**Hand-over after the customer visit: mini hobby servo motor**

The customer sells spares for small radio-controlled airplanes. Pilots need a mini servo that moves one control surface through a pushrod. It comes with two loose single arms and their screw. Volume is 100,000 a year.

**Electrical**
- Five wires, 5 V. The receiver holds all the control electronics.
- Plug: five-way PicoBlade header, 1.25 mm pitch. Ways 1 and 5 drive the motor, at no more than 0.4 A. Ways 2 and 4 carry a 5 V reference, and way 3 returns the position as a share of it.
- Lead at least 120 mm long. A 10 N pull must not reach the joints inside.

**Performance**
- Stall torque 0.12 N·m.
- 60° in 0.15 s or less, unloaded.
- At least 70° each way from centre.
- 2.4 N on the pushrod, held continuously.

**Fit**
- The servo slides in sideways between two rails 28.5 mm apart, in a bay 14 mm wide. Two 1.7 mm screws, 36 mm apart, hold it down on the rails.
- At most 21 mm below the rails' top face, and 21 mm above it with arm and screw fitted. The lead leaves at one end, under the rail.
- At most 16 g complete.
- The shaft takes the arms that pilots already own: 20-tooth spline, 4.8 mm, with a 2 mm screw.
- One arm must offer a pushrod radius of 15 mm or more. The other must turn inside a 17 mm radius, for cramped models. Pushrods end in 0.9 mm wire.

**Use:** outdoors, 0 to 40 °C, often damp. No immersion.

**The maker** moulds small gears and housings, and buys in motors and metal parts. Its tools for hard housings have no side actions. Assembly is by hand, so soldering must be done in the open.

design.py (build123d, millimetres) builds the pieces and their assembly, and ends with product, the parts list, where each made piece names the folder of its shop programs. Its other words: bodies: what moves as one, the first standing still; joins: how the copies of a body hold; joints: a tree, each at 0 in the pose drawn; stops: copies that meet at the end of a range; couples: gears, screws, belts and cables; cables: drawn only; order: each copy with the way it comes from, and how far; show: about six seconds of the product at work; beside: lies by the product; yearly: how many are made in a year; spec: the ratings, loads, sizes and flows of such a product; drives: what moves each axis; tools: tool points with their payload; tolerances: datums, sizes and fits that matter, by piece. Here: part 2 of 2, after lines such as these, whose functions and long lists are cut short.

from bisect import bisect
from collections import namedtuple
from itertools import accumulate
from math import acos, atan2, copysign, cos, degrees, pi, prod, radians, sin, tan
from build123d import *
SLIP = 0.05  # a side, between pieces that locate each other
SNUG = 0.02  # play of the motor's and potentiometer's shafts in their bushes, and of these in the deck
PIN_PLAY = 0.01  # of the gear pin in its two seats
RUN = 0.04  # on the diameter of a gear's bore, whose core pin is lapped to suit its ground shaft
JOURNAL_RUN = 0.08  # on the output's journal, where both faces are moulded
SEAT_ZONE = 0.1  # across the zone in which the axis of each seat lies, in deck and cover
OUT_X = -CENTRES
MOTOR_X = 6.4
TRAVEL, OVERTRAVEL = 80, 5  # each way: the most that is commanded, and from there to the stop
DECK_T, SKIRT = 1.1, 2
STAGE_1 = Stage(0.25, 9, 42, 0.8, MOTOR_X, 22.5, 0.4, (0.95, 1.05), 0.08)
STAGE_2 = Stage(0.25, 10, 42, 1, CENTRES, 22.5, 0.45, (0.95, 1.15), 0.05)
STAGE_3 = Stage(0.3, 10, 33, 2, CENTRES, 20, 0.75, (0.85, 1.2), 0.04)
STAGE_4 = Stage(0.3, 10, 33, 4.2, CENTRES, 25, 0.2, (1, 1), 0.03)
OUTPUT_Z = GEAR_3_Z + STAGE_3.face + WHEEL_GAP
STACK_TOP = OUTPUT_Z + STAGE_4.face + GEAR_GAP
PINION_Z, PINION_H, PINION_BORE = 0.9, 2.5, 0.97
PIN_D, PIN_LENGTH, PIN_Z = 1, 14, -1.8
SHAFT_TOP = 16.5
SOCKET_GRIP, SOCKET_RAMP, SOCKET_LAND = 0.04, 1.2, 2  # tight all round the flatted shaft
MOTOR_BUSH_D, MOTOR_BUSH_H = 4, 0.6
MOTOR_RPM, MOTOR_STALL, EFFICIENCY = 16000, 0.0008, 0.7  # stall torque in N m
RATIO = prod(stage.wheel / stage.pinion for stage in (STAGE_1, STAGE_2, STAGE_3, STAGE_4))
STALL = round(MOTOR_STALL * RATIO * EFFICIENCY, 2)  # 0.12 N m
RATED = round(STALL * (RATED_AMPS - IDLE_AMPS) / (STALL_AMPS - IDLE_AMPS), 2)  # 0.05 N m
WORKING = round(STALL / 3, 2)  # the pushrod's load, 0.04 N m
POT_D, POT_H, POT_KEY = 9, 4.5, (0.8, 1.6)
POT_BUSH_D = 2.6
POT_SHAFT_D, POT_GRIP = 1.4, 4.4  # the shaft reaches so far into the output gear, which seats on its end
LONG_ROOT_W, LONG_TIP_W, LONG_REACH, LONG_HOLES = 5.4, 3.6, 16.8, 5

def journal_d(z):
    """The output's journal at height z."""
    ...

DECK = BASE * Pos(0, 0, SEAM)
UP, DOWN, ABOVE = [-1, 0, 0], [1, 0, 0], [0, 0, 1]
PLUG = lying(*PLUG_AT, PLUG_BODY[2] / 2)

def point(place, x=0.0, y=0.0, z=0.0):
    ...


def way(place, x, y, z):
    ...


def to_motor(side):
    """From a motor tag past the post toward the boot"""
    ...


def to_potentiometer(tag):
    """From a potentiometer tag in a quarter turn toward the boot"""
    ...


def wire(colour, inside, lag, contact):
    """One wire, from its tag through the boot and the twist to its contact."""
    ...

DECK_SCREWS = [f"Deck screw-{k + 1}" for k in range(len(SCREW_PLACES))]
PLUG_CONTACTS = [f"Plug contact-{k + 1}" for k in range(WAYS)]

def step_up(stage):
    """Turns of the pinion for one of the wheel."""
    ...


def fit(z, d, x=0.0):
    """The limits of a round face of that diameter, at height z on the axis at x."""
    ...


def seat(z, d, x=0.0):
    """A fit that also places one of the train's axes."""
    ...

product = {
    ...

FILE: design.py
    "couples": [
        {"follows": "third gear", "drive": "output", "ratio": step_up(STAGE_4), "between": ["Third gear-1", "Output gear-1"]},
        {"follows": "second gear", "drive": "third gear", "ratio": step_up(STAGE_3), "between": ["Second gear-1", "Third gear-1"]},
        {"follows": "first gear", "drive": "second gear", "ratio": step_up(STAGE_2), "between": ["First gear-1", "Second gear-1"]},
        {"follows": "rotor", "drive": "first gear", "ratio": step_up(STAGE_1), "between": ["Pinion-1", "First gear-1"]},
    ],
    "drives": [{"joint": "output", "by": ["Motor-1", "Motor shaft-1"], "rated": RATED, "peak": STALL, "speed": int(6 * MOTOR_RPM / RATIO), "brake": False}],
    # The load is the pushrod's, at the long arm's outer hole; the arm is supplied loose, so the point rides on the output gear
    "tools": [{"on": "Output gear-1", "at": list(point(DECK, OUT_X - LONG_REACH, 0, SHAFT_TOP)), "payload_kg": round(1000 * WORKING / (9.81 * LONG_REACH), 2)}],
    # The airplane's receiver is the controller and the only supply; the servo has no board, brake or stop button.
    # Motor rail: 5 V, 0.33 A at stall, from the receiver's H-bridge over blue (way 1) and red (way 5); wires and contacts bear 1 A.
    # Reference rail: 5 V, 1 mA, across the potentiometer's track over white (way 2) and yellow (way 4).
    # Position signal: the wiper, over black (way 3) to the receiver's input.
    "cables": [
        wire("blue", to_motor(-1), 1, 0),
        wire("white", to_potentiometer(-1), 2, 1),
        wire("black", to_potentiometer(0), 0, 2),
        wire("yellow", to_potentiometer(1), -1, 3),
        wire("red", to_motor(1), -2, 4),
    ],
    "order": [
        {"group": "motor", "steps": [
            {"put": ["Motor-1", "Motor shaft-1"]},
            {"put": ["Pinion-1"], "from": UP, "travel": 5},
            {"put": ["Capacitor-1"], "from": DOWN, "travel": 5},
        ]},
        {"group": "lead", "steps": [
            {"put": ["Boot-1"]},
            {"put": ["Sleeve-1"], "from": [0, 1, 0], "travel": 14},
        ]},
        {"group": "gearbox", "steps": [
            {"put": ["Deck-1"]},
            {"put": ["Gear pin-1"], "from": UP, "travel": 8},
            {"put": ["@motor"], "from": DOWN, "travel": 14},
            {"put": ["Potentiometer-1", "Potentiometer shaft-1"], "from": DOWN, "travel": 28},
            {"put": ["First gear-1"], "from": UP, "travel": 14},
            {"put": ["Second gear-1"], "from": UP, "travel": 14},
            {"put": ["Third gear-1"], "from": UP, "travel": 12},
            {"put": ["Output gear-1"], "from": UP, "travel": 10},  # pressed home, while a blade in the shaft's slot clocks and backs it
            {"put": ["Cover-1"], "from": UP, "travel": 30},
            {"put": DECK_SCREWS, "from": DOWN, "travel": 24},
            {"put": ["@lead"], "from": DOWN, "travel": 12},  # the boot goes on the tongue, and the wires are soldered in the open
        ]},
        {"group": "plug", "steps": [
            {"put": ["Plug-1"]},
            *({"put": [name], "from": list(way(PLUG, 0, -1, 0)), "travel": 6} for name in PLUG_CONTACTS),
        ]},
        {"put": ["@gearbox"]},
        {"put": ["Case-1"], "from": DOWN, "travel": 22},
        {"put": ["Case screw-1"], "from": DOWN, "travel": 18},
        {"put": ["@plug"], "from": ABOVE, "travel": 15},
        {"put": ["Long arm-1", "Short arm-1", "Arm screw-1"], "from": ABOVE, "travel": 15},
    ],
    # The train is precision moulded: its core pins are lapped until the fits lie evenly about the sizes as drawn.
    "tolerances": {
        "Pinion": {"features": [fit(PINION_H / 2, PINION_BORE)]},
        "First gear": {"features": [fit(STAGE_1.face, PIN_D + RUN)]},
        "Second gear": {"features": [fit(STAGE_2.face, POT_SHAFT_D + RUN)]},
        "Third gear": {"features": [fit(STAGE_3.face, PIN_D + RUN)]},
        "Output gear": {"features": [fit(POT_GRIP - SOCKET_LAND / 2, POT_SHAFT_D - SOCKET_GRIP), fit(STACK_TOP - OUTPUT_Z, journal_d(STACK_TOP))]},
        "Deck": {"features": [seat(0, PIN_D + PIN_PLAY), seat(DECK_T / 2, POT_BUSH_D + SNUG, OUT_X), seat(DECK_T / 2, MOTOR_BUSH_D + SNUG, MOTOR_X),
                              {"at": [OUT_X, (POT_D + SLIP) / 2, -SKIRT / 2], "position": SEAT_ZONE}]},
        "Cover": {"features": [seat(STACK_TOP + PIN_D, PIN_D + PIN_PLAY), seat(STACK_TOP, journal_d(STACK_TOP) + JOURNAL_RUN, OUT_X)]},
    },
    "beside": ["Long arm-1", "Short arm-1", "Arm screw-1"],
    "show": [
        {"move": {"output": 45}, "seconds": 0.8},
        {"move": {"output": -45}, "seconds": 1.2},
        {"move": {"output": TRAVEL}, "seconds": 1.4},
        {"move": {"output": -TRAVEL}, "seconds": 1.6},
        {"move": {"output": 0}, "seconds": 1},
    ],
    "spec": {
        "grams": 14,
        "volts": 5,
        "loads": [  # at stall: the torque, and the pushrod's force across the shaft
            {"joint": "output", "newton_metres": STALL},
            {"on": "Output gear-1", "newtons": round(1000 * STALL / LONG_REACH), "way": [0, 0, -1], "at": list(point(DECK, OUT_X, 0, SHAFT_TOP))},
        ],
    },
}
